Hand-over note after the visit to a process plant. Its automation team looks after the paths between the halls and wants a pavement patrol robot with an arm. It goes its rounds alone, looks for things out of place, and picks up or hands over light packets. The team will assemble and service the robots itself, with hand tools.

**Volume and cost**
- Three robots a year.
- Parts for one robot within about 12,000 euros, without the plant's own sensors. There is no tooling budget.

**Size and supply**
- At most 700 mm wide (a gate), 900 mm long when parked and 1,250 mm high.
- 45 kg, so that two people can lift it into a van.
- 24 V; six hours on one charge at an average of 130 W.

**Driving**
- 1 m/s on the level; ramps of 1 in 8; door thresholds of 15 mm.
- Stops within 0.6 m, also when the power fails.

**Handling**
- Packets up to 0.5 kg, each with a smooth face at least 100 mm across.
- That face may lie anywhere from the ground up to 550 mm, and up to 400 mm ahead of the robot's front.
- Works on cross-falls up to 4 degrees.

**Surroundings**
- Rain and full sun, with people walking past.
- Emergency stop to ISO 13850.
- A hand caught under the arm must bear no more than 140 N, and must be easy to free with the power off.

**What the plant supplies**
- A 10 inch touch screen, VESA 75.
- A round scanner, 85 mm across, four M5 on a 66 mm circle. It needs a clear view all round, whatever the arm does.
- A low scanner with a 60 mm square foot, M3 at 40 x 40 mm.
- A depth camera with two M3, 45 mm apart, to watch the ground ahead.
- A permit card, 138 x 110 mm, to show on one side.

We are a general small-series firm: machining, sheet metal, welding, printing and electrical assembly in house, with foundries, moulders, rubber and plating firms nearby.

**Design reasoning**

**Balance with nothing ahead of the wheels**

The pad has to touch the ground in front of the robot, so whatever carries the arm must come down almost to the floor. That settles the wheels. A 152 mm castor under the front would need 196 mm up to its plate, but the foot of the lift has to start at 135 mm. I put two driven wheels at the front and two castors behind, 360 mm back. The large wheels then also meet a threshold first. The price is that nothing stops the robot from pitching forward.

For a 15 mm edge, a driven wheel of 310 mm needs a friction of 0.48 and one of 200 mm needs 0.62. Wet concrete gives about 0.5, so I take the 310 mm pneumatic tyre on an 8 inch rim. The edge asks about 12.5 N m a wheel (188 N x 66 mm), within the drive's 20 N m peak. A ramp of 1 in 8 asks 4.9 N m (52 kg x 9.81 x 0.124 x 0.155 / 2) against 8 N m rated. At 74 rpm the wheel runs at 1.2 m/s.

The battery does two jobs. Six hours at 130 W is 780 Wh, and 24 V with 40 Ah holds 960. The pack weighs 9.4 kg and stands 369 mm behind the axle, which is 3.5 of the 5.6 kg m that hold the tail down. I estimate the centre of mass 108 mm behind the axle and 408 mm high, so the robot tips forward at 15 degrees folded and at about 10 with the arm out. Half the pack would save 4.7 kg, but it runs for less than four hours and leaves 6 degrees with the arm out. I keep the heavy one.

Braking has a narrow window. The castors lift when about 10 N m a wheel reach the ground. Each motor's spring brake holds 0.085 N m, or 8.5 through the 100:1 gearhead, so it holds the ramp. Both brakes give 110 N, and the rotors use up a fifth of it. On 2 degrees downhill that would stop 1.2 m/s in 0.52 m, but a lining that holds only 7.2 N m would take 0.62. The driver therefore caps the speed at 1.1 m/s. Friction in a gearhead can add to the brake, and on the ramp little margin is left. The inertial unit therefore limits the speed by slope, to 0.25 m/s above 6 degrees. The robot then carries 1.6 J, and on the ramp it takes 1.9 J to tip it.

The motors lie back to back on the axle line, 133 mm each without the shaft stub, between rails whose inner faces are 346 mm apart. This keeps the width at 610 mm. A wheel hung on its gearhead would load the gearhead with every kerb. Mine turns on a 15 mm C45 axle in two 6202 bearings, one on each side of the hub, and an Oldham coupling takes up the misalignment. At 20 N m, the 9.5 mm left beside the coupling's keyway sees about 120 MPa.

**From the ground to a shelf with one arm**

An arm with upright joints and a lift of its own competes with an ordinary jointed arm. At full reach the jointed arm's shoulder would carry about 12 N m all the time. With vertical axes gravity loads the shoulder only through the slope, about 1 N m at 5 degrees, against 10 rated. The elbow has 6. Neither needs a brake under power; whether the gears hold still without it is to be tested. Two links of 250 mm fold across the front and back into an open bay.

The wrist does carry weight when the head is level: 0.5 kg at the lip, 178 mm out, is 0.87 N m, which leaves 1.1 of the servos' rated 2 for the head itself and the packet's thickness.

The lift carries about 51 N. A 12 x 10 ball screw with a 0.19 N m motor gives 107 N, at 100 mm/s. In line on top, the motor would stand through the roof, and below there is no room. It hangs behind the column and drives by a belt. The stroke is 650 mm between buffers. A self-locking screw would hold without a brake, but nobody could lift it off a hand. A ball screw runs back, so a spring brake holds it through a freewheel that locks only against falling; a hand can raise the arm with the power off. The driver allows 60 N downward, so a trapped hand bears 110 N with the weight.

That 110 N, at full reach ahead, puts 1.6 kN on each of the two guide blocks (66 N m over 42.5 mm), where size 15 bears some 5 kN static. With the arm stretched sideways it twists the 8 mm tongue that reaches out through the slot, by up to 57 N m, or about 30 MPa where the tongue is 90 mm high.

For the grip I weigh fingers against suction. Every packet has a smooth face, and fingers would need room beside it. A bellows pad sealing on 75 mm at 60 mbar holds 27 N, five times the load. A relief valve keeps it there on purpose: at full reach a pull of 58 N lifts the castors, and on 5 degrees 33 N.

**Parts for three robots a year**

Moulds for the shell would never pay back, and flat sheet can't follow the fenders. I print 22 sections in ASA, which stands sunlight, with 3 mm walls and ribs along the seams, and paint them. Most sections are pinned and bonded into groups; the groups and the single sections are screwed to the frame.

The frame is 20 mm slotted aluminium, sawn and drilled. A welded frame would be stiffer, but it needs a jig, and the plant could not move a bracket later. Deck, tray and sensor bridge are laser-cut 5052. The lift column is milled from flat bar, with the rail's seat and the channel in one set-up. Arm links are sawn rectangular tube with milled 6061 ends. Hubs and stubs are turned. Small housings are printed in PETG. Servos, gearmotors, guide, screw, castors and all electrics but the power board are bought.

**Leads, assembly and service**

Hose and bus hang in free loops behind the tower, with slack for the whole stroke, and leave the slot in a 10 mm lane beside the tongue. Over shoulder and elbow the bus runs as four loose cores in a sleeve, since a jacketed cable would be twisted hard in such a short arch. Below the elbow the hose passes under the axis and keeps its length. The stop button, a radio stop and a watchdog act on both channels of a safety relay, which drops the drives and sets the brakes.

The base frame comes first, then deck, castors, battery and tray, the upper frame, wheels, the lift from the bench, screen and scanners, shell, and the arm last. Hand tools do for the screws; bearings, dowels and inserts are pressed or melted in, so we must supply them fitted. The main switch sits in the service cover, which four screws hold, and the fuses behind it. The battery is charged in place; to change it, the cover and both skirts come off.

**Check against the brief**

- Size: met; 610 wide, 780 long, 1,129 high.
- Mass: missed; I estimate 52 kg. Half the battery would still leave 47, and too little weight on the tail. So the pack must come out for the van, through a door in the rear skirts and with the service cover off, since it passes over the tail bar at up to 443 mm and the skirts end at 372. How the door is held has to be worked out. The pack may come out only on level ground, since just 2.1 kg m (5.6 - 3.5) then hold the tail down. That leaves about 43 kg (52 - 9.4), to be weighed with the rollers, lever, splash covers and bumper or safety scanner named below on it.
- Six hours at 24 V and 130 W: met on capacity, 7.4 hours.
- Speed: met, 1.1 m/s with the driver's cap. Ramps: met on torque; tipping under the brakes at 0.25 m/s has a thin margin and is to be tested.
- Thresholds: to be tested; friction is marginal, and tyres that slip must give way to a grippier tread.
- Stopping: to be tested; from 1.1 m/s I work out 0.44 m on brakes alone (0.52 x 1.1² / 1.2²), and 0.52 with a lining that holds only 7.2 N m (0.62 x 1.1² / 1.2²). That leaves 0.08 m, or 0.07 s, for the relay and brakes to act; if they need more, the cap must come down.
- Payload: met for a sealed face that points up, with 27 N of hold for 4.9. An upright one hangs on friction, which must reach 0.18 (4.9 / 27); wet faces are to be tested.
- Pick height: met for a face that points up; the pad goes from 8 mm below ground to 634 mm. Missed for an upright face near the ground: with the head level, the pad's middle comes no lower than 170 mm. A question to the plant: do packets ever stand there with no smooth face on top?
- Reach: met, 467 mm ahead of the front.
- Cross-fall: met; it unfolds up to 5 degrees and tips at about 10.
- Trapped hand: 110 N by setting, to be tested, as is lifting the arm free.
- ISO 13850: to be tested, with the wheels raised.
- Rain: missed as drawn, and to be tested once covered. The bay and the lift slot are open; guide and screw rely on wipers, the servos on seals. The wheel motors, with open cooling slots, and the lift's brake lie bare behind these openings and need splash covers before release.
- Sun: ASA stands the light; the heat on battery and computer inside has to be worked out.
- People walking past: open. The scanners act only through the computer; a bumper or safety scanner on the safety relay must be added.
- Plant's equipment: all of it fits. The roof scanner's head starts at 1,052 mm. Turned upward with the lift at the top, the bare arm would end below it, at 998, but a packet more than about 55 mm thick would stand in its view. The head's swing therefore ends at level, and a packet has 236 mm above the pad's middle (1,052 - 816); only one that rises higher still blocks the view, so the control must then keep the lift lower. The card is taped to the right side.
- Cost: open; the parts have yet to be priced against the 12,000 euros. Printed shell, stock profile and sawn tube serve it.

The weakest spot remains the front. With the brakes set, a push of 54 N at roof height lifts the castors. Two low rollers must go ahead of the wheels, to catch it there and under the brakes on a ramp; how low they can sit, clear of a 15 mm threshold, a ramp's foot and the arm, has to be worked out. To move the robot by hand, both brake releases must be open, and only on level ground. On a ramp it would roll away, so one lever must hold both open only while it is gripped; how it reaches both motors has to be worked out. The model that follows lacks the rollers, this lever, the door for the pack, the splash covers and the bumper or safety scanner, and I don't release it without them.

design.py (build123d, millimetres) builds the pieces and their assembly, and ends with product, the parts list, where each made piece names the folder of its shop programs. Its other words: bodies: what moves as one, the first standing still; joins: how the copies of a body hold; joints: a tree, each at 0 in the pose drawn; after: joints that move first; stops: copies that meet at the end of a range; couples: gears, screws, belts and cables; rolls: how it runs on the floor; cables: drawn only; order: each copy with the way it comes from, and how far; show: about six seconds of the product at work; along: threaded on before the wire is fixed; yearly: how many are made in a year; spec: the ratings, loads, sizes and flows of such a product; drives: what moves each axis; tools: tool points with their payload; unit: two parts of one bought reducer or screw. Part 1 of 6:

FILE: design.py
"""Pavement patrol robot: differential drive, lift, folding SCARA arm with a suction head, printed shell."""
import math
from collections import defaultdict
from functools import cache

from build123d import *

# x runs to the robot's left, y to its rear; the origin lies on the floor under the middle of the wheel axle.

RIGHT, LEFT = -1, 1
SIDES = (RIGHT, LEFT)
SIDE_NAME = {RIGHT: "right", LEFT: "left"}
X, Y, Z = Vector(1, 0, 0), Vector(0, 1, 0), Vector(0, 0, 1)
FAR = 1200  # beyond the robot, for open-ended cuts

# ---- Threads, fits and standard parts
PITCH = {2.5: 0.45, 3: 0.5, 4: 0.7, 5: 0.8, 6: 1, 8: 1.25}
CLEAR = {2.5: 2.9, 3: 3.4, 4: 4.5, 5: 5.5, 6: 6.6, 8: 9}  # ISO 273 medium
SOCKET_HEAD = {2.5: (4.5, 2), 3: (5.5, 2.5), 4: (7, 3), 5: (8.5, 4), 8: (13, 6)}  # ISO 4762: diameter, key
BUTTON_HEAD = {3: (5.7, 1.65, 2), 4: (7.6, 2.2, 2.5), 5: (9.5, 2.75, 3), 6: (10.5, 3.3, 4), 8: (14, 4.4, 5)}  # ISO 7380: diameter, height, key
BEARINGS = {6202: (15, 35, 11), 6804: (20, 32, 7), 6000: (10, 26, 8), 608: (8, 22, 7), 688: (8, 16, 5)}  # bore, outside, width
SEAT_TIGHT = {6202: 0.02, 6804: 0.02, 6000: 0.01, 608: 0.01, 688: 0.01}  # housings N7, and M6 for the small ones
JOURNAL_TIGHT, JOURNAL_PLAY = 0.01, 0.02  # shafts k5, and g6 where a ring or a hub slides on
LEAD_IN = 0.5
SPIGOT_PLAY = 0.04  # off a pilot's diameter
SLIP, BEVEL = 0.2, 1  # play of a plug in a tube or channel, and the chamfer that leads it in
DOWEL_D, DOWEL_TIGHT, DOWEL_FREE = 4, 3.98, 4.02  # ISO 2338, and its reamed holes

# ---- Frame: slotted profile 20 x 20, slot 6, core for M5
BAR, HALF = 20, 10
GROOVE_OPEN, GROOVE_LIP, GROOVE_W, GROOVE_WALL_DEPTH, GROOVE_DEPTH, CORE_D = 6.2, 1.6, 11, 3.7, 6.1, 4.2
END_TAP, BOLT_SINK_D = 15, 9.5
BASE_Z, DECK_BAR_Z, TRAY_BAR_Z, TOP_BAR_Z = 125, 210, 465, 725  # middles of the bars
BASE_TOP, FRAME_TOP = BASE_Z + HALF, TOP_BAR_Z + HALF
RAIL_X, OUTER_RAIL_X = 183, 295
FRONT_BAR_Y, TIE_Y, FRONT_POST_Y, MID_POST_Y = -180, -132, -115, 84
STUB_Y, REAR_BAR_Y, REAR_POST_Y, TAIL_BAR_Y = 170, 200, 320, 452
TOWER_POSTS_X = (72, 172)
ROOF_POSTS_X, ROOF_POST_TOP = (-110, 35), 965
CROSS_BAR_L = 2 * RAIL_X - BAR
BRACKET_LEG, BRACKET_T, BRACKET_HOLE = 28, 3, 18
EDGE_STRIP_DEPTH = 19

# ---- Wheels: 8 inch rims on keyed axles
AXLE_Z, TYRE_W, WHEEL_X = 155, 72, 243
RIM_R, RIM_SEAT_R, RIM_W, RIM_T, RIM_DISC_T = 115, 102, 66, 3, 4
RIM_BOLT_PCD, RIM_BOLTS = 132, 8
TREAD_GROOVES, TREAD_SLANT, TREAD_GROOVE_W, TREAD_GROOVE_DEPTH = 14, 45, 3, 1.5
BLOCK_T, BLOCK_W, BLOCK_R, BLOCK_SCREW_Y, BLOCK_SHOULDER_D = 15, 76, 26, 29, 28
AXLE_D, AXLE_END_D, COLLAR_D = 15, 12, 20
AXLE_END_L, COLLAR_L, BLOCK_SPACER_L = 17, 4, 22  # the inner bearing stands inside the rim
INNER_BLOCK_X, OUTER_BEARING_X = RAIL_X + HALF + BLOCK_SPACER_L, OUTER_RAIL_X - HALF - BLOCK_T
COLLAR_X = INNER_BLOCK_X + BLOCK_T
# An Oldham coupling takes up 0.5 mm and 1 degree between gearhead and axle; its hubs are keyed and clamped.
COUPLING_X, COUPLING_D, COUPLING_HUB_L, COUPLING_GAP, TENON, CLAMP_AT, CLAMP_SEAT = 174, 30, 15, 10, (8, 4), 10.5, 5
AXLE_X = COUPLING_X + COUPLING_HUB_L + COUPLING_GAP
AXLE_L = OUTER_BEARING_X + BEARINGS[6202][2] - AXLE_X - 0.5
HUB_X, HUB_L, HUB_D = COLLAR_X + COLLAR_L, 26, 36
HUB_FLANGE_T, HUB_FLANGE_D, RIM_PCD = 12, 84, 64
HUB_KEY, HUB_KEY_DEPTH, HUB_KEY_X = (5, 22), 3, HUB_X + HUB_L / 2  # DIN 6885 A
END_KEY, END_KEY_DEPTH, END_KEY_AT = (4, 14), 2.5, 8  # DIN 6885 A, from the shaft's end
KEYWAY_TOP = {12: 7.8, 15: 9.8}  # DIN 6885 hub keyways, from the axis
AXLE_TAP, AXLE_WASHER = (6, 13), (6.4, 18, 1.6)  # ISO 7093
MOUNT_T, GEARHEAD_PILOT_D, GEARHEAD_PCD = 6, 26, 38
GEARHEAD_X = RAIL_X - HALF - MOUNT_T
GEARHEAD_D, GEARHEAD_L, WHEEL_BRAKE_L, CAN_D, CAN_L, GEARHEAD_SHAFT_L = 45, 48, 23, 42, 62, 22
# Braking. The centre of mass lies 108 behind the axle and 408 high, so the castors lift when 10.3 Nm a wheel reach the ground; 10 degrees ask 6.8.
# A brake holds 8.5 Nm by itself (7.2 on a poor lining), and 11.3 with a gearhead that loses a quarter; the rotor takes up a fifth of what slows the robot.
# The driver brakes and reverses with 9.5 Nm at most, and coasts while the brakes are on. The inertial unit's tilt sets the top speed:
#   slope to         2      6     10 degrees; on a steeper one it stops and backs up
#   top speed      1.1    0.6   0.25 m/s
#   normal stop   0.39   0.17   0.06 m, downhill
#   brakes alone  0.44   0.21   0.10 m, downhill, with no help from the gearhead
# At 0.25 m/s even locked wheels don't tip it on 10 degrees. With the arm out it creeps at 0.2 m/s.
# It is moved by hand only with both hand releases open, on the level, where it rolls with 20 N; 60 N on the hood against the brakes lift the castors.
MOTOR_RPM, WHEEL_RATIO, WHEEL_BRAKE_NM = 7400, 100, 0.085
CASTOR_X, CASTOR_Y, CASTOR_TRAIL, CASTOR_D, CASTOR_W = 135, 360, 55, 152, 40
CASTOR_PLATE, CASTOR_HOLES, CASTOR_T = (85, 100), (60, 80), 4

# ---- Decks, panels and battery
DECK_T, DECK_FRONT_Y, DECK_NOTCH_X = 4, 100, 170
DECK_TOP = DECK_BAR_Z - HALF
# The pack stands right at the tail, since the wheels are so far forward. The robot tips at 15 degrees folded and at 10 with the arm out:
# it drives on slopes of 10 degrees, and unfolds only where the inertial unit reads 5 or less.
BATTERY, BATTERY_POLES, POLE_H, BATTERY_PORT = (229, 138, 208), [(-95, -45), (95, -45)], 8, (25, -20)  # BCI case 22NF, flat lid
# The straps draw the pack 3 into its sponge pad: 30% at 35 kPa is 520 N, five times its weight, and a case 1 low or high is still held.
BATTERY_PAD, BATTERY_PAD_GAP, BATTERY_ROOM, BATTERY_SIDE_PLAY = (190, 130, 10), 7, 4, 1
STRAP_XS, STRAP_W, STRAP_T = (-60, 60), 25, 3
STRAP_SCREW_AT = BATTERY[1] / 2 + BATTERY_ROOM + HALF
BATTERY_Y, BATTERY_Z = TAIL_BAR_Y - STRAP_SCREW_AT, DECK_TOP + BATTERY_PAD_GAP
BATTERY_BAR_Y = BATTERY_Y - STRAP_SCREW_AT
BATTERY_STOP_X, BATTERY_STOP_L, BATTERY_STOP_PITCH = BATTERY[0] / 2 + BATTERY_SIDE_PLAY + HALF, 2 * STRAP_SCREW_AT - BAR - 1, 130
DECK_SCREWS = [(s * x, y) for s in SIDES for x, y in ((RAIL_X, 215), (100, BATTERY_BAR_Y), (60, TAIL_BAR_Y))]
TRAY_T, TRAY_X, TRAY_SCREW_X, TRAY_Z = 3, 170, 155, TRAY_BAR_Z + HALF
TRAY_SHELF_X, TRAY_SHELF_Y = 121, 425  # the shelf for the computer and the fuses, behind the service cover
TRAY_WAYS, WAY_D = [(-20, 111), (20, 111), (0, 232), (150, 222), (-77, 346), (77, 346)], 24  # cable ways
DECK_WAYS = [(-45, 120), (45, 120)]
DECK_WINDOWS = [((10, 232), (110, 70)), ((0, 366), (110, 90))]  # middle and size
TRAY_WINDOWS = [((100, 152), (84, 54)), ((0, 372), (84, 70)), ((-92, 130), (44, 50))]  # air for the board and the computer
PANEL_T, PANEL_SCREW_INSET, PANEL_Y = 3, 25, MID_POST_Y - HALF
LOWER_PANEL_Z, UPPER_PANEL_Z, PANEL_NOTCH = (DECK_BAR_Z + HALF, TRAY_BAR_Z - HALF), (TRAY_BAR_Z + HALF, TOP_BAR_Z - HALF), 30
PANEL_WAYS, PANEL_WAY_D = [(-140, 503), (-140, 548), (140, 530)], 34
LOOM_CLIP, LOOM_D, BUS_D, HOSE_D = (140, 262), 11, 7, 6
CLIP_T, CLIP_WALL, CLIP_REACH = 2, 1.5, 5.5  # P-clips: foot, ring, and from the cable to the screw
BUS_CLIP, HOSE_CLIP, WEB_CLIP_Z = (-125, 130), (-155, 130), 572  # the screws of the clips at both ends of the arm's loop
BOARD, BOARD_HOLES, BOARD_T, BOARD_AT, BOARD_RISE = (110, 80), (100, 70), 1.6, (100, 152), 8
BOARD_PLUGS = {name: (-36 + 18 * (k % 5), 33 if k < 5 else -33) for k, name in enumerate(  # its terminals
    ("supply", "stop", "mode", "coil", "wheel brakes", "precharge", "lift brake", "pump", "valve", "watchdog"))}
UNITS = {  # bought electrics: size, place, what carries it, sockets
    "Computer": ((120, 115, 50), (0, 365), "tray", 6), "Wheel driver": ((92, 64, 26), (-120, 270), "tray", 8),
    "Lift driver": ((64, 48, 30), (-34, 280), "tray", 6), "Contactor": ((52, 42, 48), (35, 280), "tray", 3),
    "Converter": ((74, 58, 30), (118, 275), "tray", 6), "Network hub": ((76, 70, 22), (0, 170), "tray", 8),
    "Radio stop": ((48, 30, 20), (80, 220), "tray", 1), "Vacuum pump": ((84, 46, 58), (-112, 150), "deck", 2),
    "Vent valve": ((44, 34, 30), (-130, 235), "deck", 3), "Inertial unit": ((38, 36, 16), (0, 155), "deck", 1),
    "Main fuse": ((52, 26, 24), (93, 408), "tray", 2), "Shunt regulator": ((72, 44, 26), (112, 170), "deck", 1),
    "Charging fuse": ((52, 20, 20), (93, 377), "tray", 2), "Fuse block": ((56, 60, 34), (-92, 393), "tray", 9),
    "Safety relay": ((76, 46, 56), (-86, 198), "tray", 8), "Water trap": ((44, 36, 80), (-78, 240), "deck", 2),
    "Relief valve": ((40, 28, 26), (-45, 168), "deck", 2)}
SOCKET, UNIT_SCREW_INSET, UNIT_LUG_INSET, UNIT_LUG_T = (12, 12, 4), 9, 4, 3

# ---- Lift; sizes across it are taken from the ball screw's axis
LIFT_X, LIFT_Y = 122, -156
COLUMN_L, COLUMN_OPEN_X, COLUMN_BACK_X, COLUMN_HALF = 800, -17, 38, 31
COLUMN_WALL, COLUMN_BACK_T, COLUMN_BOSS = 3, 5, (10, 12.5)
COLUMN_TAP = (33, 24)
COLUMN_TOP, GUIDE_X = BASE_TOP + COLUMN_L, COLUMN_BACK_X - COLUMN_BACK_T
GUIDE_Z, GUIDE_L, GUIDE_PITCH, GUIDE_H = 175, 750, 40, 16  # miniature rail 15
GUIDE_HOLES = [15 + k * GUIDE_PITCH for k in range(19)]
RUNNER_L, RUNNER_STEEL_L, RUNNER_RISE, RUNNER_HOLES, RUNNER_ZS = 42, 27, 4, (25, 20), (21, 63.5)
SCREW_D, SCREW_LEAD, NUT_D, NUT_FLANGE_D, NUT_FLAT, NUT_FLANGE_T, NUT_BODY_L, NUT_PCD = 12, 10, 24, 40, 30, 10, 30, 32
CARRIAGE_Z, CARRIAGE_L, CARRIAGE_HALF, CARRIAGE_FACE_X = 601, 90, 25, -19
CARRIAGE_POCKET_HALF, CARRIAGE_FLOOR, CARRIAGE_NUT_WALL = 17, 4.5, 12
# The tongue runs close along the column. That leaves the arm's lead and hose a lane of 10 at the slot's lip and 13 at the post.
TONGUE_T, TONGUE_SCREWS, TONGUE_SINK = 8, [(y, z) for y in (-21, 21) for z in (15, 75)], (7.6, 4.2)
TONGUE_DROP, TONGUE_NOSE_Y = 25, -24  # its nose hangs lower, so that the stroke ends with the pad 8 under the ground's level
TONGUE_TAPS_Z, TONGUE_DOWELS_Z = (-17, 11, 39), (-3, 25)
FOOT_Z, FOOT_T, FOOT_SCREW_Y, BUFFER_D, BUFFER_H = 162, 11, 8, 8, 6
FOOT_BUFFERS, HEAD_BUFFERS = [(8, -21), (8, 21)], [(0, -17), (0, 17)]
BRAKE_D, BRAKE_L, BRAKE_PCD, BRAKE_HUB_D, BRAKE_DISC_Z = 46, 23, 40, 15, -2.1
# The brake holds the screw through a freewheel that locks against falling (anticlockwise from above; 0.08 Nm of the 1.7 that it bears).
# With the power off, a hand lifts the arm off what it traps with 70 N, and the arm stays where it is let go. Nothing else releases it.
FREEWHEEL_BORE, FREEWHEEL_D, FREEWHEEL_L, FREEWHEEL_TIGHT = 6, 10, 12, 0.01  # HF0612 in an N6 bore
MAGNET_D, MAGNET_L = 5, 3  # on the screw's end, for the encoder in the brake
SHAFT_FLAT = 0.5  # for the pulleys' set screws
HEAD_T, LIFT_PLATE_T, LIFT_PLATE_TAPS = 22, 5, [(-10, -22), (-10, 22)]
LIFT_PLATE_Z = COLUMN_TOP + HEAD_T
STRIP_W, STRIP_T, STRIP_SCREW_Y, STRIP_SCREW_ZS = 30, 1, 10, (FOOT_Z + FOOT_T / 2, COLUMN_TOP + 4)
BELT_C, BELT_PITCH, BELT_W, PULLEY_TEETH, PULLEY_Z = 70, 2, 6, 30, LIFT_PLATE_Z + 9  # GT2
LIFT_MOTOR_W, LIFT_MOTOR_L, LIFT_MOTOR_PILOT, LIFT_MOTOR_PCD, BELT_TAKE_UP = 40, 62, 30, 45, 2
BELT_COVER_W, BELT_COVER_H, BELT_COVER_WALL, BELT_COVER_EAR = 46, 24, 2, (29, 44)
SENSOR_RAIL_X, SENSOR_RAIL_W, SENSOR_RAIL_H, SENSOR_RAIL_WALL = 3, 12, 3, 1.5
SENSOR_RAIL_ZS = [210 + k * 142 for k in range(6)]
LIFT_RANGE = (FOOT_Z + FOOT_T + BUFFER_H - CARRIAGE_Z, COLUMN_TOP - BUFFER_H - NUT_FLANGE_T - CARRIAGE_L - CARRIAGE_Z)
# The limit switches look through the column's back at the steel of the guide's blocks, and trip just before the buffers.
LIMIT_Y, LIMIT_GAP, LIMIT_EARLY, LIMIT_L, LIMIT_PITCH = 12, 0.5, 4, 24, 0.5  # M5 x 0.5
LIMIT_X = GUIDE_X - RUNNER_RISE + LIMIT_GAP
LIMIT_ZS = [CARRIAGE_Z + end + block + way * (RUNNER_STEEL_L / 2 - LIMIT_EARLY) for end, block, way in zip(LIFT_RANGE, RUNNER_ZS, (-1, 1))]

# ---- Arm
SHOULDER_X, SHOULDER_Y, ARM_Z = 117, -256, 601
UPPER_ARM, FOREARM, ELBOW_BEND = 250, 250, 115
SERVO_W, SERVO_CORNER_R, FLANGE_T, FLANGE_D, FLANGE_PCD, FLANGE_PILOT_D, FLANGE_PIN_D = 54, 6, 3, 44, 36, 12, 3
SHOULDER_Z, SHOULDER_CASE_L, ELBOW_Z, ELBOW_CASE_L = 548, 104, 556, 84  # output faces and case lengths
ELBOW_SOCKET_Z = 633
STUB_FLANGE_D, STUB_FLANGE_T, STUB_RISE, STUB_COLLAR_D, STUB_BORE, STUB_PCD = 48, 3, 6, 23, 14, 38
FORK_R, HORN_PLATE_T, IDLER_PLATE_T, WEB_T, REBATE, IDLER_SHOULDER_D = 27, 6, 9, 10, 1, 28
HORN_ROOM, IDLER_ROOM = 0.05, 0.2  # from a web to its rebates' walls: the horn plate's places it, and an idler plate follows its bearing
SHOULDER_REACH, SHOULDER_WEB_W, ELBOW_REACH, ELBOW_WEB_W, WEB_SCREW_INSET = 42, 58, 82, 44, 7  # axis to web
TUBE_H, TUBE_W, TUBE_WALL, TUBE_R = 70, 40, 2, 4
PLUG_L, PLUG_HOLES, PLUG_SCREW_Z, PLUG_WAY_D = 20, (20, 50), 14, 16
YOKE_H, YOKE_CHEEK, YOKE_START, YOKE_END, YOKE_SPIGOT_L, YOKE_SCREW_X, YOKE_SCREW_PITCH = 52, 4, 11, 74, 26, 17, 11
YOKE_TUBE_SCREW = (93, 18)
YOKE_CHANNEL_W = 16  # open in the spigot's top for the bus lead, and in its underside as the tube's drain
YOKE_WINDOW, YOKE_WINDOW_SIZE, YOKE_WINDOW_DEPTH, YOKE_FITTING = (65, 10), (10, 13, 2.5), 10, (62, 0)
YOKE_AIR_Z, YOKE_AIR_D, YOKE_PORT_L = -10, 4.5, 7  # the vacuum passes through the yoke
SHOULDER_FITTING, FOREARM_FITTING, FITTING_Z, FITTING_THREAD = (34, 21), 123, 529, 6
UPPER_WAY_Z, LEAD_WAY_D, FOREARM_WAY_Z, FOREARM_WAY_D = 30, 12, 37, 25
DRAIN_D, FOREARM_DRAINS = 4.5, (135, 165)  # in the forearm's floor
# The bus crosses shoulder and elbow as four loose cores in a sleeve, gripped by the seals. The elbow's 150 degrees in 190 mm shear
# a core's skin by 1%, as 180 degrees a metre do a jacketed 6 mm cable; the shoulder's 90 degrees in 170 mm by 0.65%.
WIRE_D, WIRE_PCD, CUFF_L = 1.4, 3.6, 4  # 0.5 mm2, finely stranded, in PTFE; the RS-485 pair is twisted
CAP_D, CAP_BORE, CAP_T, CAP_PCD = 52, 19, 1, 43
MILL_R = 5.5  # inside corners
UPPER_TUBE_L = UPPER_ARM - SERVO_W / 2 - YOKE_END
FOREARM_START, FOREARM_END = ELBOW_REACH + WEB_T, 196
WRIST_DROP = 13  # the roll axis lies under the forearm's middle
MINI_W, MINI_H, MINI_L, MINI_AXIS, HORN_D, HORN_PCD, HORN_PILOT_D = 35, 58, 41, 16, 26, 14, 6
MINI_FACE_TAPS, MINI_SIDE_TAPS = [(x, y) for x in (-12, 12) for y in (22, 37)], [(28, z) for z in (-12, 12)]
MINI_SOCKET_IN = 4  # of the roll servo's bus sockets, from its back
ROLL_PLATE_T, ROLL_RIM_T, ROLL_SCREW_Z, ROLL_HUB_L, ROLL_COLLAR_T = 24, 2, 16.5, 24, 3
ROLL_SPACER_STEPS, ROLL_SPACER_BORE = [(BEARINGS[6804][1] - SLIP, 6)], IDLER_SHOULDER_D  # between the outer rings
ROLL_SEAT_L = 2 * BEARINGS[6804][2] + ROLL_SPACER_STEPS[0][1]
WRIST_BASE_T, WRIST_CHEEK, WRIST_W, WRIST_L = 5, 3, 34, 29
SWING_R, SWING_REACH, SWING_WEB_T, SWING_HORN_T, SWING_IDLER_T, SWING_GAP = 18, 34, 8, 4, 7, 3
STEM_W, STEM_WALL, STEM_L, STEM_SCREW = 35, 2, 60, 13
STEM_SPIGOT_W, STEM_SPIGOT_L = 16, 3
HEAD_D, HEAD_PLATE_T, PILLAR_L, PILLAR_PCD, HEAD_RING_T = 112, 3, 50, 100, 6
PAD_D, PAD_H, PAD_THREAD, HEAD_SENSOR, HEAD_SENSOR_AT, HEAD_SENSOR_HOLES = 88, 17, 12, (24, 48, 10), 25, 36
# The pad seals on 75 and so holds 27 N, five times the payload. It lets go of what is fast or too heavy: at full reach 58 N lift the castors, 33 on 5 degrees.
RELIEF_MBAR = 60
FILTER_D, FILTER_T, FILTER_Z = 30, 2, -8  # in the pad's holder
BUS_PLUG_D, BUS_PLUG_L, BUS_PLUG_Z = 14, 26, 508

# ---- Screen, cameras, scanners and stop button
SCREEN_X, SCREEN_LEAN, SCREEN, SCREEN_AT, VESA = -72, 20, (216, 160, 10), 107, 75  # VESA 75
BRIDGE_T, BRIDGE_R, BRIDGE_HALF, BRIDGE_KNEE_Z, BRIDGE_SHELF_X, BRIDGE_SCREW_X = 3, 4, 62, 745, 50, 45
STRUT_FROM, STRUT_L = -8, 228
SWITCH_BOX, SWITCH_BOX_AT, SWITCH_PLATE_T, SWITCH_PLATE_SCREW_X, ROCKER_CUT = (144, 30, 12), -4, 2, 63, (25, 12)
SCANNER_Y, SCANNER_D, SCANNER_BASE_H, SCANNER_HEAD_H, SCANNER_PCD, MAST_H, MAST_BORE = 40, 85, 66, 77, 66, 18, 44
LOW_SCANNER_Y, LOW_SCANNER_Z, LOW_SCANNER_W, LOW_SCANNER_HOLES = -238, 142, 60, 40
CRADLE_W, CRADLE_FRONT_Y, CRADLE_Z, CRADLE_R, CRADLE_SCREW_X = 84, -280, (124, 156), 16, 26
CAMERA, CAMERA_X, CAMERA_Z, CAMERA_TILT, CAMERA_STAND_OFF, CAMERA_HOLES, CAMERA_LUG_X, CAMERA_LUG_Z = (90, 25, 25), -47, 969, 30, 12, 45, 11, 983
CAMERA_VENT, CAMERA_VENT_ZS = (50, 1.6), (6, 12)
CAMERA_WAY_X, CAMERA_WAY_D = CAMERA_X - CAMERA[0] / 2 - 18, 14  # passes a USB-C plug
WEBCAM, WEBCAM_X, WEBCAM_Y, WEBCAM_PLATE_T, WEBCAM_SCREW_X = (78, 26, 44), 25, -78, 3, 20
STOP_Y, STOP_Z, STOP_PLATE, STOP_FACE_X, STOP_HOLE, STOP_SCREW_Y = 89, 763, (100, 96), -222, 22.3, 36  # IEC 60947 hole of 22.3
STOP_PLATE_T, STOP_PLATE_HOLES = 2, (90, 84)
STOP_RIB_Y, STOP_RIB_T = 22, 4
CARD, CARD_AT, SLEEVE, SLEEVE_AT, CARD_T = (138, 110), (42, 510), (300, 196), (52, 506), 0.5
BAR_CLIP_X = -123

# ---- Shell
WALL = 3
RIB = 9  # depth of the rib along each seam
SKIRT_Z = BASE_TOP
FENDER_R, FENDER_IN_X, FENDER_RIM_R = 210, RAIL_X - HALF, 166
ARCH_R, ARCH_X = 182, 305  # flat disc on the fender's side
SKIRT_X, SKIRT_KINK_Y = 303, 110
SKIRT_REAR_X, SKIRT_REAR_Y, SKIRT_CORNER_R = 262, 488, 110
SKIRT_EDGE_R, FLARE_R = 27, 32
BODY_X, ROOF_Z = 225, 1012
FACE_Y, KNEE_Z, FACE_LEAN = -130, FRAME_TOP, 11
BACK_Y, BACK_Z, BACK_DEPTH = 90, 300, 362  # the back is a quarter ellipse about this centre
ROOF_EDGE_R, FACE_EDGE_R = 52, 29
TOWER_X, TOWER_Y, TOWER_CORNER_R, TOWER_ROOT_R = 42, -197, 32, 8
BAY_X, BAY_TOP_Z, BAY_CORNER_R = -RAIL_X - HALF, 947, 14
SLOT_X0, SLOT_X1, SLOT_TOP_Z, SLOT_CORNER_R, SLOT_LIP, SLOT_BEVEL = 85, 155, 974, 22, 6.5, 2.5
SEAM_LOW_Z, SEAM_MID_Z, SEAM_TOWER_Z, SEAM_CAP_Z = 372, 556, 600, 830
SEAM_FENDER_Y, SEAM_SKIRT_Y, SEAM_BODY_Y, SEAM_BROW_X = -18, 125, 140, 30
SEAM_PIN, SEAM_PIN_HOLE, SEAM_PIN_DEPTH, SEAM_EYE_D = (3, 6), 3.2, 6.5, 9  # pins through the ribs register the sections
HATCH_X, HATCH_GAP, HATCH_SWITCH, HATCH_PAD_T = 125, 0.6, (50, 440), 8  # service cover
SEAL_T, SEAL_GAP = 3, 2  # foam tape along its top and sides, free and squeezed
LOUVRE_ZS, LOUVRE_X, LOUVRE_H, LOUVRE_DEPTH, LOUVRE_RIB = range(562, 619, 14), 60, 7, 14, 4  # they rise inward at 45 degrees, so rain runs back out
LOUVRE_BLUNT = 3  # off both edges of each slat, which leaves a land of 1.6
BOSS_D, BOSS_SINK_D, BOSS_SEAT = 15, 9, 3
FENDER_LUG_X, FENDER_LUG_H = 243, 12  # holds the fender's nose down on the front bar
INSERTS = {3: (4, 4), 4: (5, 6), 5: (6, 7)}  # heat-set: hole, length
# Shell screws: the point on the frame's face, and the way out through the shell
SKIRT_FIXINGS = {s: [((s * -BAY_X, y, z), s * X) for y, z in ((MID_POST_Y, 340), (268, DECK_BAR_Z), (312, DECK_BAR_Z))] for s in SIDES}
FLANK_FIXINGS = {s: [((s * -BAY_X, y, z), s * X) for y, z in ((MID_POST_Y, 392), (18, TOP_BAR_Z), (REAR_POST_Y, 430), (REAR_POST_Y, 640))] for s in SIDES}
FLANK_FIXINGS[RIGHT] += [((BAY_X, FRONT_POST_Y, z), -X) for z in (393, 535, 574, 716)]
PILLAR_FIXINGS = [((TOWER_POSTS_X[0], FRONT_BAR_Y - HALF, z), -Y) for z in (180, 357, 395, 580, 620, 812)]
SKIRT_FIXINGS[LEFT] += [((TOWER_POSTS_X[1], FRONT_BAR_Y - HALF, 281), -Y)]
FLANK_FIXINGS[LEFT] += [((TOWER_POSTS_X[1], FRONT_BAR_Y - HALF, z), -Y) for z in (395, 580, 620, 812)]
HOOD_FIXINGS = [((x, FRONT_BAR_Y - HALF, z), -Y) for x in TOWER_POSTS_X for z in (851, 950)] + [((s * 80, REAR_POST_Y, FRAME_TOP), Z) for s in SIDES]
HATCH_FIXINGS = [((s * 100, REAR_POST_Y + HALF, z), Y) for s in SIDES for z in (TRAY_BAR_Z, TOP_BAR_Z)]


# ======================================================================== features, for the part that is being built

def seated(at, z=Z, x=None):
    """A place whose z axis points along z."""
    return Plane(origin=at, z_dir=z, x_dir=x).location


def circle_of(pcd, count, start=0):
    return [(round(pcd / 2 * math.cos(a), 4), round(pcd / 2 * math.sin(a), 4)) for a in (math.radians(start + k * 360 / count) for k in range(count))]


def corners_of(pitch_x, pitch_y):
    return [(i * pitch_x / 2, j * pitch_y / 2) for i in SIDES for j in SIDES]


def near(a, b):
    return abs(a - b) < 0.01


def span(x0, x1, y0, y1, z0, z1, mode=Mode.ADD):
    """A box between two corners."""
    with Locations(((x0 + x1) / 2, (y0 + y1) / 2, (z0 + z1) / 2)):
        Box(abs(x1 - x0), abs(y1 - y0), abs(z1 - z0), mode=mode)


def rod(at, along, d, length, mode=Mode.ADD):
    with Locations(seated(at, along)):
        Cylinder(d / 2, length, align=(Align.CENTER, Align.CENTER, Align.MIN), mode=mode)


def hole(at, along, d, depth):
    rod(at, along, d, depth, Mode.SUBTRACT)


def tapped(at, along, d, depth):
    """A blind thread, drilled three pitches deeper."""
    hole(at, along, d, depth)
    hole(at, along, round(d - PITCH[d], 2), depth + 3 * PITCH[d])


def seat(at, along, d, depth):
    """A fitting bore with its lead-in."""
    hole(at, along, d, depth)
    with Locations(seated(at, along)):
        Cone(d / 2 + LEAD_IN, d / 2, LEAD_IN, align=(Align.CENTER, Align.CENTER, Align.MIN), mode=Mode.SUBTRACT)


def bearing_seat(top, number, depth=None):
    """On the z axis, open upward."""
    _, outside, width = BEARINGS[number]
    seat((0, 0, top), -Z, outside - SEAT_TIGHT[number], depth or width)


def dowel_hole(at, along, depth):
    """A reamed hole that holds a dowel."""
    seat(at, along, DOWEL_TIGHT, depth)


def half_section(*points):
    """A sketch of (radius, z) corners, to be revolved about z."""
    with BuildSketch(Plane.XZ) as section:
        Polygon(*points, align=None)
    return section.sketch


def rounded(width, height, radius, plane=Plane.XY):
    with BuildSketch(plane) as outline:
        RectangleRounded(width, height, radius)
    return outline.sketch


def hexagon(across_flats, plane=Plane.XY):
    with BuildSketch(plane) as outline:
        RegularPolygon(across_flats / 2, 6, major_radius=False)
    return outline.sketch


def slotted(length, width, plane, turn=0):
    with BuildSketch(plane) as outline:
        SlotOverall(length, width, rotation=turn)
    return outline.sketch


# ======================================================================== shell

def face_y(z):
    """The front face, which leans back above the knee."""
    return FACE_Y + max(z - KNEE_Z, 0) * math.tan(math.radians(FACE_LEAN))


def back_y(z):
    return BACK_Y + BACK_DEPTH * math.sqrt(1 - ((z - BACK_Z) / (ROOF_Z - BACK_Z)) ** 2)


@cache
def upper_skin(t):
    """Body and lift tower, t inside the outer surface."""
    top, half, foot = ROOF_Z - t, BODY_X - t, SKIRT_Z - 20 - t
    with BuildPart() as body:
        with BuildSketch(Plane.YZ) as side:
            with Locations((BACK_Y, BACK_Z)):
                Ellipse(BACK_DEPTH - t, top - BACK_Z)
                Rectangle(FAR, 2 * FAR, align=(Align.MIN, Align.MIN), mode=Mode.INTERSECT)
            rear = BACK_Y + BACK_DEPTH - t
            Polygon((FACE_Y + t, foot), (rear, foot), (rear, BACK_Z), (BACK_Y, BACK_Z), (BACK_Y, top), (face_y(top) + t, top), (FACE_Y + t, KNEE_Z), align=None)
            fillet([v for v in side.vertices() if near(v.Y, KNEE_Z)], 150 - t)
        extrude(amount=half, both=True)
        add(Solid.make_box(half - TOWER_X - t, -TOWER_Y - t, top - foot, Plane((TOWER_X + t, TOWER_Y + t, foot))))
        fillet([e for e in body.edges() if near(abs(e.center().X), half) and e.center().Y > TOWER_Y + t + 1 and (e.center().Y > BACK_Y or near(e.center().Z, top)) and e.center().Z > foot + 1], ROOF_EDGE_R - t)
        upright = [e for e in body.edges() if near(e.center().X, TOWER_X + t) and foot + 1 < e.center().Z < top - 1]
        fillet([e for e in upright if near(e.center().Y, TOWER_Y + t)], TOWER_CORNER_R - t)
        fillet([e for e in body.edges() if near(e.center().X, TOWER_X + t) and foot + 1 < e.center().Z < top - 1 and e.center().Y > FACE_Y], TOWER_ROOT_R + t)
        fillet([e for e in body.edges() if near(e.center().X, -half) and near(e.center().Y, FACE_Y + t) and e.length > 200], FACE_EDGE_R - t)
    return body.part


@cache
def skin(t):
    """The whole shell as one solid, t inside the outer surface: body, tower, skirt and fenders."""
    radius, foot = FENDER_R - t, SKIRT_Z - 10 - t
    with BuildPart() as skirt:
        with BuildSketch(Plane.XY.offset(foot)) as plan:
            half = [(SKIRT_X - t, -FAR), (SKIRT_X - t, SKIRT_KINK_Y), (SKIRT_REAR_X - t, SKIRT_REAR_Y - t)]
            Polygon(*half, *[(-x, y) for x, y in reversed(half)], align=None)
            fillet([v for v in plan.vertices() if v.Y > SKIRT_KINK_Y + 1], SKIRT_CORNER_R - t)
            fillet([v for v in plan.vertices() if near(v.Y, SKIRT_KINK_Y)], 200 - t)
        extrude(amount=AXLE_Z + radius - foot)
        with BuildSketch(Plane.YZ):
            with Locations((0, AXLE_Z)):
                Circle(radius)
            Polygon((-radius, 0), (FAR, 0), (FAR, FAR), (0, FAR), (0, AXLE_Z), (-radius, AXLE_Z), align=None)
        extrude(amount=FAR, both=True, mode=Mode.INTERSECT)
        fillet([e for e in skirt.edges() if near(e.center().Y, SKIRT_REAR_Y - t) and near(e.center().Z, AXLE_Z + radius)], SKIRT_EDGE_R - t)
        add(Solid.make_box(2 * (FENDER_IN_X + t), FAR, FAR, Plane((-FENDER_IN_X - t, -FAR, 0))), mode=Mode.SUBTRACT)
    with BuildPart() as whole:
        add(skirt.part)
        add(upper_skin(t))
        fillet([e for e in whole.edges() if near(e.center().Z, AXLE_Z + radius) and near(e.center().X, t - BODY_X)], FLARE_R + t)
    return whole.part


@cache
def slot_outline(grow, y):
    with BuildSketch(Plane.XZ.offset(-y)) as outline:
        with Locations(((SLOT_X0 + SLOT_X1) / 2, SLOT_TOP_Z / 2)):
            RectangleRounded(SLOT_X1 - SLOT_X0 + 2 * grow, SLOT_TOP_Z + 2 * grow, SLOT_CORNER_R + grow)
    return outline.sketch


@cache
def lift_slot():
    """The opening in the tower's face, with its bevelled mouth."""
    with BuildPart() as slot:
        loft([slot_outline(SLOT_BEVEL + 1, TOWER_Y - 1), slot_outline(0, TOWER_Y + SLOT_BEVEL), slot_outline(0, TOWER_Y + 2 * RIB)], ruled=True)
    return slot.part


def brow_plane(x, z):
    """On the leaning face: x to the left, y up the slope, z outward."""
    return Plane(origin=(x, face_y(z), z), x_dir=X, z_dir=(-Y).rotate(Axis.X, -FACE_LEAN))


def zone(limits, inset=(0,) * 6):
    x0, x1, y0, y1, z0, z1 = (v + way * d for v, d, way in zip(limits, inset, (1, -1) * 3))
    return Solid.make_box(x1 - x0, y1 - y0, z1 - z0, Plane((x0, y0, z0)))


def on_back(x, z):
    """A pin's place inside the curved back."""
    return x, round(BACK_Y + (BACK_DEPTH - SEAM_PIN_DEPTH) * math.sqrt(1 - ((z - BACK_Z) / (ROOF_Z - BACK_Z - SEAM_PIN_DEPTH)) ** 2), 1), z


def under_roof(x, y):
    return x, y, round(BACK_Z + (ROOF_Z - BACK_Z - SEAM_PIN_DEPTH) * math.sqrt(1 - (max(y - BACK_Y, 0) / (BACK_DEPTH - SEAM_PIN_DEPTH)) ** 2), 1)


def skirt_pins(side):
    """Two to a seam: the place, the way the pin comes from, and the section that it is glued into."""
    hand, wall, top = SIDE_NAME[side].capitalize(), SKIRT_X - SEAM_PIN_DEPTH, FENDER_R - SEAM_PIN_DEPTH
    taper = (SEAM_SKIRT_Y - SKIRT_KINK_Y) * (SKIRT_X - SKIRT_REAR_X) / (SKIRT_REAR_Y - SKIRT_KINK_Y)
    ledge, low = SKIRT_X - SKIRT_EDGE_R - RIB, SKIRT_Z + 35
    places = [(wall, SEAM_FENDER_Y, low, Y), (ledge, SEAM_FENDER_Y, AXLE_Z + math.sqrt(top ** 2 - SEAM_FENDER_Y ** 2), Y), (wall - taper, SEAM_SKIRT_Y, low, -Y), (ledge, SEAM_SKIRT_Y, AXLE_Z + top, -Y)]
    return [((side * round(x, 1), y, round(z, 1)), way, f"{hand} wheel skirt") for x, y, z, way in places]


def flank_pins(side):
    hand, x, level = SIDE_NAME[side].capitalize(), side * (BODY_X - SEAM_PIN_DEPTH), SEAM_TOWER_Z if side == LEFT else SEAM_MID_Z
    return ([((x, y, level), -Z, f"{hand} lower flank") for y in (-60, 110)] + [((x, SEAM_BODY_Y, z), Y, f"{hand} lower flank") for z in (430, 520)]
            + [((x, SEAM_BODY_Y, z), Y, f"{hand} upper flank") for z in (630, 690)]
            + [(at, -Z, f"{hand} lower quarter") for at in ((x, 180, SEAM_MID_Z), on_back(side * 150, SEAM_MID_Z))])


def hood_pins():
    return ([(under_roof(SEAM_BROW_X, y), X, "Front hood") for y in (-45, 112)] + [(on_back(0, z), X, "Right rear hood") for z in (780, 960)]
            + [(at, -Y, section) for side, section in ((RIGHT, "Front hood"), (LEFT, "Tower cap"))
               for at in ((side * (BODY_X - SEAM_PIN_DEPTH), SEAM_BODY_Y, 870), under_roof(side * 100, SEAM_BODY_Y))])


def shell_wall(limits, plain=()):
    """The wall inside a box (x0, x1, y0, y1, z0, z1), with a rib along each seam; plain numbers the box's faces that get none."""
    with BuildPart() as room:
        add(skin(WALL))
        add(zone(limits, [-1 if k in plain else WALL for k in range(6)]), mode=Mode.INTERSECT)
    with BuildPart() as wall:
        add(skin(0))
        add(zone(limits), mode=Mode.INTERSECT)
        add(room.part, mode=Mode.SUBTRACT)
        add(skin(RIB), mode=Mode.SUBTRACT)
        for at, way, _ in hood_pins() + [pin for side in SIDES for pin in skirt_pins(side) + flank_pins(side)]:
            for inward in (way, -way):
                if all(limits[2 * k] < v < limits[2 * k + 1] for k, v in enumerate(Vector(at) + inward)):
                    rod(at, inward, SEAM_EYE_D, WALL)
                    hole(at, inward, SEAM_PIN_HOLE, WALL)
    return wall.part


def screw_bosses(fixings, limits):
    """Bosses from the wall to the frame for the screws that lie in a section, sunk for their heads."""
    for at, out in fixings:
        if all(limits[2 * k] - 0.1 <= at[k] <= limits[2 * k + 1] for k in range(3) if not tuple(out)[k]):
            with BuildPart() as boss:
                rod(at, out, BOSS_D, 200)
                add(skin(WALL / 2), mode=Mode.INTERSECT)
            add(boss.part)
            hole(at, out, CLEAR[4], BOSS_SEAT)
            hole(Vector(at) + out * BOSS_SEAT, out, BOSS_SINK_D, 200)


def slot_edge(limits):
    """The lift slot with its inward lip; the ribs keep clear of the tower's posts."""
    with BuildPart() as lip:
        extrude(slot_outline(WALL, TOWER_Y + 1), amount=SLOT_LIP - 1, dir=Y)
        add(zone(limits), mode=Mode.INTERSECT)
    add(lip.part)
    span(TOWER_POSTS_X[0] - HALF - 1, TOWER_POSTS_X[1] + HALF + 2, TOWER_Y + SLOT_LIP, FRONT_POST_Y, 0, LIFT_PLATE_Z + 10, Mode.SUBTRACT)
    add(lift_slot(), mode=Mode.SUBTRACT)


def arch_disc(side, limits):
    with BuildPart() as disc:
        with Locations(seated((side * ARCH_X, 0, AXLE_Z), -side * X)):
            Cone(ARCH_R, ARCH_R + 6, 18, align=(Align.CENTER, Align.CENTER, Align.MIN))
        add(zone(limits), mode=Mode.INTERSECT)
        add(skin(WALL / 2), mode=Mode.SUBTRACT)
    add(disc.part)


def stop_opening():
    span(-FAR, BAY_X, STOP_Y - STOP_PLATE[0] / 2 - 1, SEAM_BODY_Y + 1, STOP_Z - STOP_PLATE[1] / 2 - 1, STOP_Z + STOP_PLATE[1] / 2 + 1, Mode.SUBTRACT)


def screen_opening():
    width, height = TOWER_X + WALL + 1 - BAY_X, 400
    plane = brow_plane(BAY_X + width / 2, BAY_TOP_Z)
    extrude(rounded(width, height, BAY_CORNER_R, Plane(plane.from_local_coords((0, -height / 2, TOWER_ROOT_R + 1)), X, plane.z_dir)), amount=-3 * RIB, mode=Mode.SUBTRACT)


def scanner_opening():
    hole((0, SCANNER_Y, ROOF_POST_TOP), Z, SCANNER_D + 4, 100)
    hole((0, SCANNER_Y, ROOF_Z - WALL), -Z, SCANNER_D + 8, RIB)  # room for its grommet


def outboard(side, x):
    return (x, FAR) if side == LEFT else (-FAR, -x)


def fender(side):
    limits = (*outboard(side, SLOT_X1 - 1 if side == LEFT else FENDER_IN_X - 1), -FAR, SEAM_FENDER_Y, SKIRT_Z, SEAM_LOW_Z)
    with BuildPart() as section:
        add(shell_wall(limits, plain=(0, 1, 4)))
        arch_disc(side, limits)
        if side == LEFT:
            slot_edge(limits)
        else:
            span(BAY_X, 0, FACE_Y, 0, 0, FAR, Mode.SUBTRACT)
            span(BAY_X, 0, -FAR, 0, AXLE_Z + FENDER_RIM_R + RIB, FAR, Mode.SUBTRACT)
            hole((0, 0, AXLE_Z), -X, 2 * FENDER_RIM_R, -BAY_X)  # passes over the tyre
        screw_bosses(SKIRT_FIXINGS[side], limits)
        span(side * FENDER_LUG_X - BOSS_D / 2, side * FENDER_LUG_X + BOSS_D / 2, WALL / 2 - FENDER_R, FRONT_BAR_Y + BOSS_D / 2, SKIRT_Z, SKIRT_Z + FENDER_LUG_H)
        hole((side * FENDER_LUG_X, FRONT_BAR_Y, SKIRT_Z), Z, INSERTS[5][0], FENDER_LUG_H)
    return section.part


def skirt(side, y0, y1):
    limits = (*outboard(side, 0), y0, y1, SKIRT_Z, SEAM_LOW_Z)
    with BuildPart() as section:
        add(shell_wall(limits, plain=(4,)))
        add(upper_skin(-1), mode=Mode.SUBTRACT)  # blunts the top rib's inner edge
        arch_disc(side, limits)
        screw_bosses([f for f in SKIRT_FIXINGS[side] if f[1] != -Y], limits)
    return section.part


def front_flank(side, z0, z1):
    limits = (*outboard(side, SLOT_X1 - 1 if side == LEFT else -BAY_X), -FAR, SEAM_BODY_Y, z0, z1)
    with BuildPart() as section:
        add(shell_wall(limits, plain=(0, 1)))
        if side == LEFT:
            slot_edge(limits)
        else:
            stop_opening()
        screw_bosses(FLANK_FIXINGS[side], limits)
    return section.part


def rear_flank(side, z0, z1):
    limits = (*outboard(side, HATCH_X), SEAM_BODY_Y, FAR, z0, z1)
    with BuildPart() as section:
        add(shell_wall(limits))
        screw_bosses([f for f in FLANK_FIXINGS[side] if f[1] != -Y], limits)
    return section.part


def rear_hood(side):
    limits = (*outboard(side, 0), SEAM_BODY_Y, FAR, KNEE_Z, FAR)
    with BuildPart() as section:
        add(shell_wall(limits))
        screw_bosses([f for f in HOOD_FIXINGS if f[1] == Z], limits)
    return section.part


def pillar(z0, z1):
    """The cover between the bay and the lift slot."""
    inner_r, back = TOWER_CORNER_R - WALL, FRONT_POST_Y - HALF - 1
    with BuildPart() as section:
        with BuildSketch(Plane.XY.offset(z0)) as plan:
            Polygon((TOWER_X, back), (TOWER_X, TOWER_Y), (SLOT_X0 - SLOT_BEVEL, TOWER_Y), (SLOT_X0, TOWER_Y + SLOT_BEVEL), (SLOT_X0, TOWER_Y + SLOT_LIP), (SLOT_X0 - WALL, TOWER_Y + SLOT_LIP),
                    (SLOT_X0 - WALL, TOWER_Y + WALL), (TOWER_X + WALL, TOWER_Y + WALL), (TOWER_X + WALL, back - WALL), (TOWER_X + RIB, back - WALL), (TOWER_X + RIB, back), align=None)
            fillet([v for v in plan.vertices() if near(v.X, TOWER_X) and near(v.Y, TOWER_Y)], TOWER_CORNER_R)
            fillet([v for v in plan.vertices() if near(v.X, TOWER_X + WALL) and near(v.Y, TOWER_Y + WALL)], inner_r)
        extrude(amount=z1 - z0, dir=Z)
        screw_bosses(PILLAR_FIXINGS, (-FAR, FAR, -FAR, FAR, z0, z1))
    return section.part


def make_right_fender():
    return fender(RIGHT)


def make_right_wheel_skirt():
    return skirt(RIGHT, SEAM_FENDER_Y, SEAM_SKIRT_Y)


def make_right_rear_skirt():
    return skirt(RIGHT, SEAM_SKIRT_Y, FAR)


def make_right_lower_flank():
    return front_flank(RIGHT, SEAM_LOW_Z, SEAM_MID_Z)


def make_right_upper_flank():
    return front_flank(RIGHT, SEAM_MID_Z, KNEE_Z)


def make_right_lower_quarter():
    return rear_flank(RIGHT, SEAM_LOW_Z, SEAM_MID_Z)


def make_right_upper_quarter():
    return rear_flank(RIGHT, SEAM_MID_Z, KNEE_Z)


def make_right_rear_hood():
    return rear_hood(RIGHT)


def make_left_fender():
    return fender(LEFT)


def make_left_wheel_skirt():
    return skirt(LEFT, SEAM_FENDER_Y, SEAM_SKIRT_Y)


def make_left_rear_skirt():
    return skirt(LEFT, SEAM_SKIRT_Y, FAR)


def make_left_lower_flank():
    return front_flank(LEFT, SEAM_LOW_Z, SEAM_TOWER_Z)


def make_left_upper_flank():
    return front_flank(LEFT, SEAM_TOWER_Z, SEAM_CAP_Z)


def make_left_lower_quarter():
    return rear_flank(LEFT, SEAM_LOW_Z, SEAM_MID_Z)


def make_left_upper_quarter():
    return rear_flank(LEFT, SEAM_MID_Z, KNEE_Z)


def make_left_rear_hood():
    return rear_hood(LEFT)


def make_lower_pillar():
    return pillar(SKIRT_Z, SEAM_LOW_Z)


def make_middle_pillar():
    return pillar(SEAM_LOW_Z, SEAM_TOWER_Z)


def make_upper_pillar():
    return pillar(SEAM_TOWER_Z, SEAM_CAP_Z)


def make_front_hood():
    with BuildPart() as section:
        add(shell_wall((-FAR, SEAM_BROW_X, -FAR, SEAM_BODY_Y, KNEE_Z, FAR)))
        screen_opening()
        stop_opening()
        scanner_opening()
        for side in SIDES:
            brow = brow_plane(CAMERA_X + side * CAMERA_LUG_X, CAMERA_LUG_Z)
            hole(brow.origin + brow.z_dir, -brow.z_dir, CLEAR[3], WALL + 2)
        brow = brow_plane(CAMERA_WAY_X, CAMERA_Z)
        hole(brow.origin + brow.z_dir, -brow.z_dir, CAMERA_WAY_D, WALL + 2)  # the camera's lead
    return section.part


def make_tower_cap():
    limits = (SEAM_BROW_X, FAR, -FAR, SEAM_BODY_Y, SEAM_CAP_Z, FAR)
    with BuildPart() as section:
        add(shell_wall(limits))
        screen_opening()
        span(0, TOWER_X + 2 * RIB, face_y(SEAM_CAP_Z) - TOWER_ROOT_R - 1, 0, 0, SEAM_CAP_Z + 2 * WALL, Mode.SUBTRACT)
        slot_edge(limits)
        scanner_opening()
        span(0, SEAM_BROW_X + 2 * WALL, SCANNER_Y - SCANNER_D / 2, SCANNER_Y + SCANNER_D / 2, ROOF_POST_TOP, ROOF_Z - WALL, Mode.SUBTRACT)  # the rib ends square beside it
        screw_bosses([f for f in HOOD_FIXINGS if f[1] == -Y], limits)
    return section.part


def hatch_pad(side):
    """Middle of the flat seat for the main switch, the reset switch (side 0) or the charging socket."""
    return Vector(side * HATCH_SWITCH[0], round(back_y(HATCH_SWITCH[1])) + 2, HATCH_SWITCH[1])

def back_band(depth, low, high):
    """A section through the back, that deep, between two heights."""
    with BuildSketch(Plane.YZ) as band:
        with Locations((BACK_Y, BACK_Z)):
            Ellipse(BACK_DEPTH, ROOF_Z - BACK_Z)
            Ellipse(BACK_DEPTH - depth, ROOF_Z - BACK_Z - depth, mode=Mode.SUBTRACT)
        with Locations((REAR_POST_Y + HALF, low)):
            Rectangle(FAR, high - low, align=(Align.MIN, Align.MIN), mode=Mode.INTERSECT)
    return band.sketch


HATCH_HALF, HATCH_LOW, HATCH_HIGH = HATCH_X - SEAL_GAP, SEAM_LOW_Z + HATCH_GAP, KNEE_Z - SEAL_GAP


def make_service_cover():
    half, low, high = HATCH_HALF, HATCH_LOW, HATCH_HIGH
    with BuildPart() as cover:
        extrude(back_band(WALL, low, high), amount=half, both=True, dir=X)
        extrude(back_band(RIB, high - WALL, high), amount=half, both=True, dir=X)
        for x in (-half, half - WALL):
            extrude(Pos(x, 0, 0) * back_band(RIB, low, high), amount=WALL, dir=X)
        extrude(back_band(LOUVRE_DEPTH, LOUVRE_ZS[0] - LOUVRE_H, LOUVRE_ZS[-1] + LOUVRE_H + 2 * LOUVRE_DEPTH), amount=LOUVRE_X + LOUVRE_RIB, both=True, dir=X)
        for (x, _, z), _ in HATCH_FIXINGS:  # legs to the frame
            extrude(Pos(x - BOSS_D / 2, 0, 0) * back_band(BACK_DEPTH / 2, z - BOSS_D / 2, z + BOSS_D / 2), amount=BOSS_D, dir=X)
        for at, out in HATCH_FIXINGS:
            hole(at, out, CLEAR[4], BOSS_SEAT)
            span(at[0] - BOSS_SINK_D / 2, at[0] + BOSS_SINK_D / 2, at[1] + BOSS_SEAT, FAR, at[2] - BOSS_SINK_D / 2, at[2] + BOSS_SINK_D / 2, Mode.SUBTRACT)
        with BuildSketch(Plane.YZ) as louvres:
            for z in LOUVRE_ZS:
                (y0, z0), (y1, z1) = ((back_y(z) - run, z + run) for run in (-WALL, 2 * LOUVRE_DEPTH))
                Polygon((y0, z0), (y0, z0 + LOUVRE_H), (y1, z1 + LOUVRE_H), (y1, z1), align=None)
        for x in (-LOUVRE_X, LOUVRE_RIB / 2):
            extrude(Pos(x, 0, 0) * louvres.sketch, amount=LOUVRE_X - LOUVRE_RIB / 2, dir=X, mode=Mode.SUBTRACT)
        slopes = cover.faces().filter_by(Plane((0, 0, 0), z_dir=Y + Z))
        chamfer([slope.edges().sort_by(Axis.Z)[-1 if slope.normal_at().Z > 0 else 0] for slope in slopes], LOUVRE_BLUNT)
        for side in (RIGHT, 0, LEFT):
            x, y, z = hatch_pad(side)
            span(x - 19, x + 19, y - HATCH_PAD_T, y, z - 19, z + 19)
            hole(hatch_pad(side), -Y, STOP_HOLE, HATCH_PAD_T)
    return cover.part


def make_cover_seal():
    with BuildPart() as seal:
        extrude(back_band(RIB - 1, HATCH_LOW, HATCH_HIGH + SEAL_T), amount=HATCH_HALF + SEAL_T, both=True, dir=X)
        extrude(back_band(1, HATCH_LOW, HATCH_HIGH + SEAL_T), amount=FAR, both=True, dir=X, mode=Mode.SUBTRACT)
        span(-HATCH_HALF, HATCH_HALF, 0, FAR, 0, HATCH_HIGH, Mode.SUBTRACT)
    return seal.part


# ======================================================================== frame

@cache
def slotted_section():
    """Profile 20 x 20 with four slots."""
    with BuildSketch() as section:
        RectangleRounded(BAR, BAR, 1.5)
        Circle(CORE_D / 2, mode=Mode.SUBTRACT)
        half = [(HALF + 1, GROOVE_OPEN / 2), (HALF - GROOVE_LIP, GROOVE_OPEN / 2), (HALF - GROOVE_LIP, GROOVE_W / 2), (HALF - GROOVE_WALL_DEPTH, GROOVE_W / 2), (HALF - GROOVE_DEPTH, GROOVE_OPEN / 2)]
        with PolarLocations(0, 4):
            Polygon(*half, *[(x, -y) for x, y in reversed(half)], align=None, mode=Mode.SUBTRACT)
    return section.sketch


def profile(length, taps=(), bolts=(), holes=(), through=()):
    """A length of profile along z. taps: its tapped ends; bolts: (z, the side with the sunk head); holes: z of M4 clearance holes along y; through: of M5 ones along x."""
    with BuildPart() as bar:
        extrude(slotted_section(), amount=length)
        for z in taps:
            hole((0, 0, z), -Z if z else Z, 5, END_TAP)
        for z, side in bolts:
            hole(side * HALF + Z * z, -side, CLEAR[5], BAR)
            hole(side * HALF + Z * z, -side, BOLT_SINK_D, GROOVE_DEPTH + 0.4)
        for z in holes:
            hole((0, -HALF, z), Y, CLEAR[4], BAR)
        for z in through:
            hole((-HALF, 0, z), X, CLEAR[5], BAR)
    return bar.part


def bar_along_x(length, bolts=()):
    """A bar across the robot, tapped at both ends; its y is the robot's z, and its x the robot's y. bolts: (the robot's x, side)."""
    return profile(length, (0, length), [(x + length / 2, side) for x, side in bolts])


def make_outer_rail():
    start = FRONT_BAR_Y - HALF
    return profile(REAR_BAR_Y + HALF - start, bolts=[(y - start, X) for y in (FRONT_BAR_Y, -BLOCK_SCREW_Y, BLOCK_SCREW_Y, REAR_BAR_Y)])


def make_front_bar():
    return bar_along_x(2 * OUTER_RAIL_X - BAR, [(s * RAIL_X, -X) for s in SIDES] + [(x, -Y) for x in (*TOWER_POSTS_X, LIFT_X + COLUMN_TAP[0], -FENDER_LUG_X, FENDER_LUG_X)])


def make_rear_bar():
    return bar_along_x(2 * OUTER_RAIL_X - BAR, [(s * RAIL_X, X) for s in SIDES])


def make_inner_rail():
    start = FRONT_BAR_Y + HALF
    length = REAR_BAR_Y - HALF - start
    return profile(length, (0, length), [(y - start, Y) for y in (FRONT_POST_Y, MID_POST_Y, STUB_Y)] + [(TIE_Y - start, s * X) for s in SIDES],
                   through=[s * BLOCK_SCREW_Y - start for s in SIDES])


def make_cross_bar():
    return bar_along_x(CROSS_BAR_L)


def make_lift_bar():
    return bar_along_x(CROSS_BAR_L, [(LIFT_X + COLUMN_TAP[0], X)])


def make_roof_bar():
    return bar_along_x(CROSS_BAR_L, [(x, -Y) for x in ROOF_POSTS_X])


def post(foot, bars):
    return profile(FRAME_TOP - foot, (0,), [(z - foot, X) for z in bars])


def make_front_post():
    return post(BASE_TOP, (DECK_BAR_Z, TOP_BAR_Z))


def make_middle_post():
    return post(BASE_TOP, (DECK_BAR_Z, TRAY_BAR_Z, TOP_BAR_Z))


def make_rear_post():
    return post(DECK_BAR_Z + HALF, (TRAY_BAR_Z, TOP_BAR_Z))


def make_stub_post():
    return profile(DECK_TOP - BASE_TOP, (0, DECK_TOP - BASE_TOP))


def make_deck_rail():
    start = MID_POST_Y + HALF
    return profile(TAIL_BAR_Y + HALF - start, bolts=[(STUB_Y - start, -Y), (REAR_POST_Y - start, Y)] + [(y - start, s * X) for y in (BATTERY_BAR_Y, TAIL_BAR_Y) for s in SIDES])


def make_front_side_rail():
    return profile(MID_POST_Y - FRONT_POST_Y - BAR)


def make_rear_side_rail():
    return profile(REAR_POST_Y - MID_POST_Y - BAR)


def make_battery_stop():  # one at each end of the pack
    return profile(BATTERY_STOP_L)


def make_tower_post():
    return profile(LIFT_PLATE_Z - BASE_TOP, (0, LIFT_PLATE_Z - BASE_TOP))


def make_roof_post():
    return profile(ROOF_POST_TOP - FRAME_TOP, (0, ROOF_POST_TOP - FRAME_TOP))


def make_screen_strut():
    return profile(STRUT_L, holes=[SCREEN_AT + s * VESA / 2 - STRUT_FROM for s in SIDES])


@cache
def edge_strip_section():
    with BuildSketch() as section:
        Rectangle(EDGE_STRIP_DEPTH, BAR, align=(Align.MAX, Align.CENTER))
        fillet(section.vertices().group_by(Axis.X)[0], 1.5)
    return section.sketch


EDGE_STRIP_L = OUTER_RAIL_X - HALF - FENDER_IN_X


def make_edge_strip():
    with BuildPart() as strip:
        extrude(edge_strip_section(), amount=EDGE_STRIP_L)
    return strip.part


# ======================================================================== decks and panels

def pierce(points, d):
    """Round holes in the sketch that is being drawn."""
    with Locations(*points):
        Circle(d / 2, mode=Mode.SUBTRACT)


def windows(openings):
    for at, size in openings:
        with Locations(at):
            RectangleRounded(*size, 8, mode=Mode.SUBTRACT)
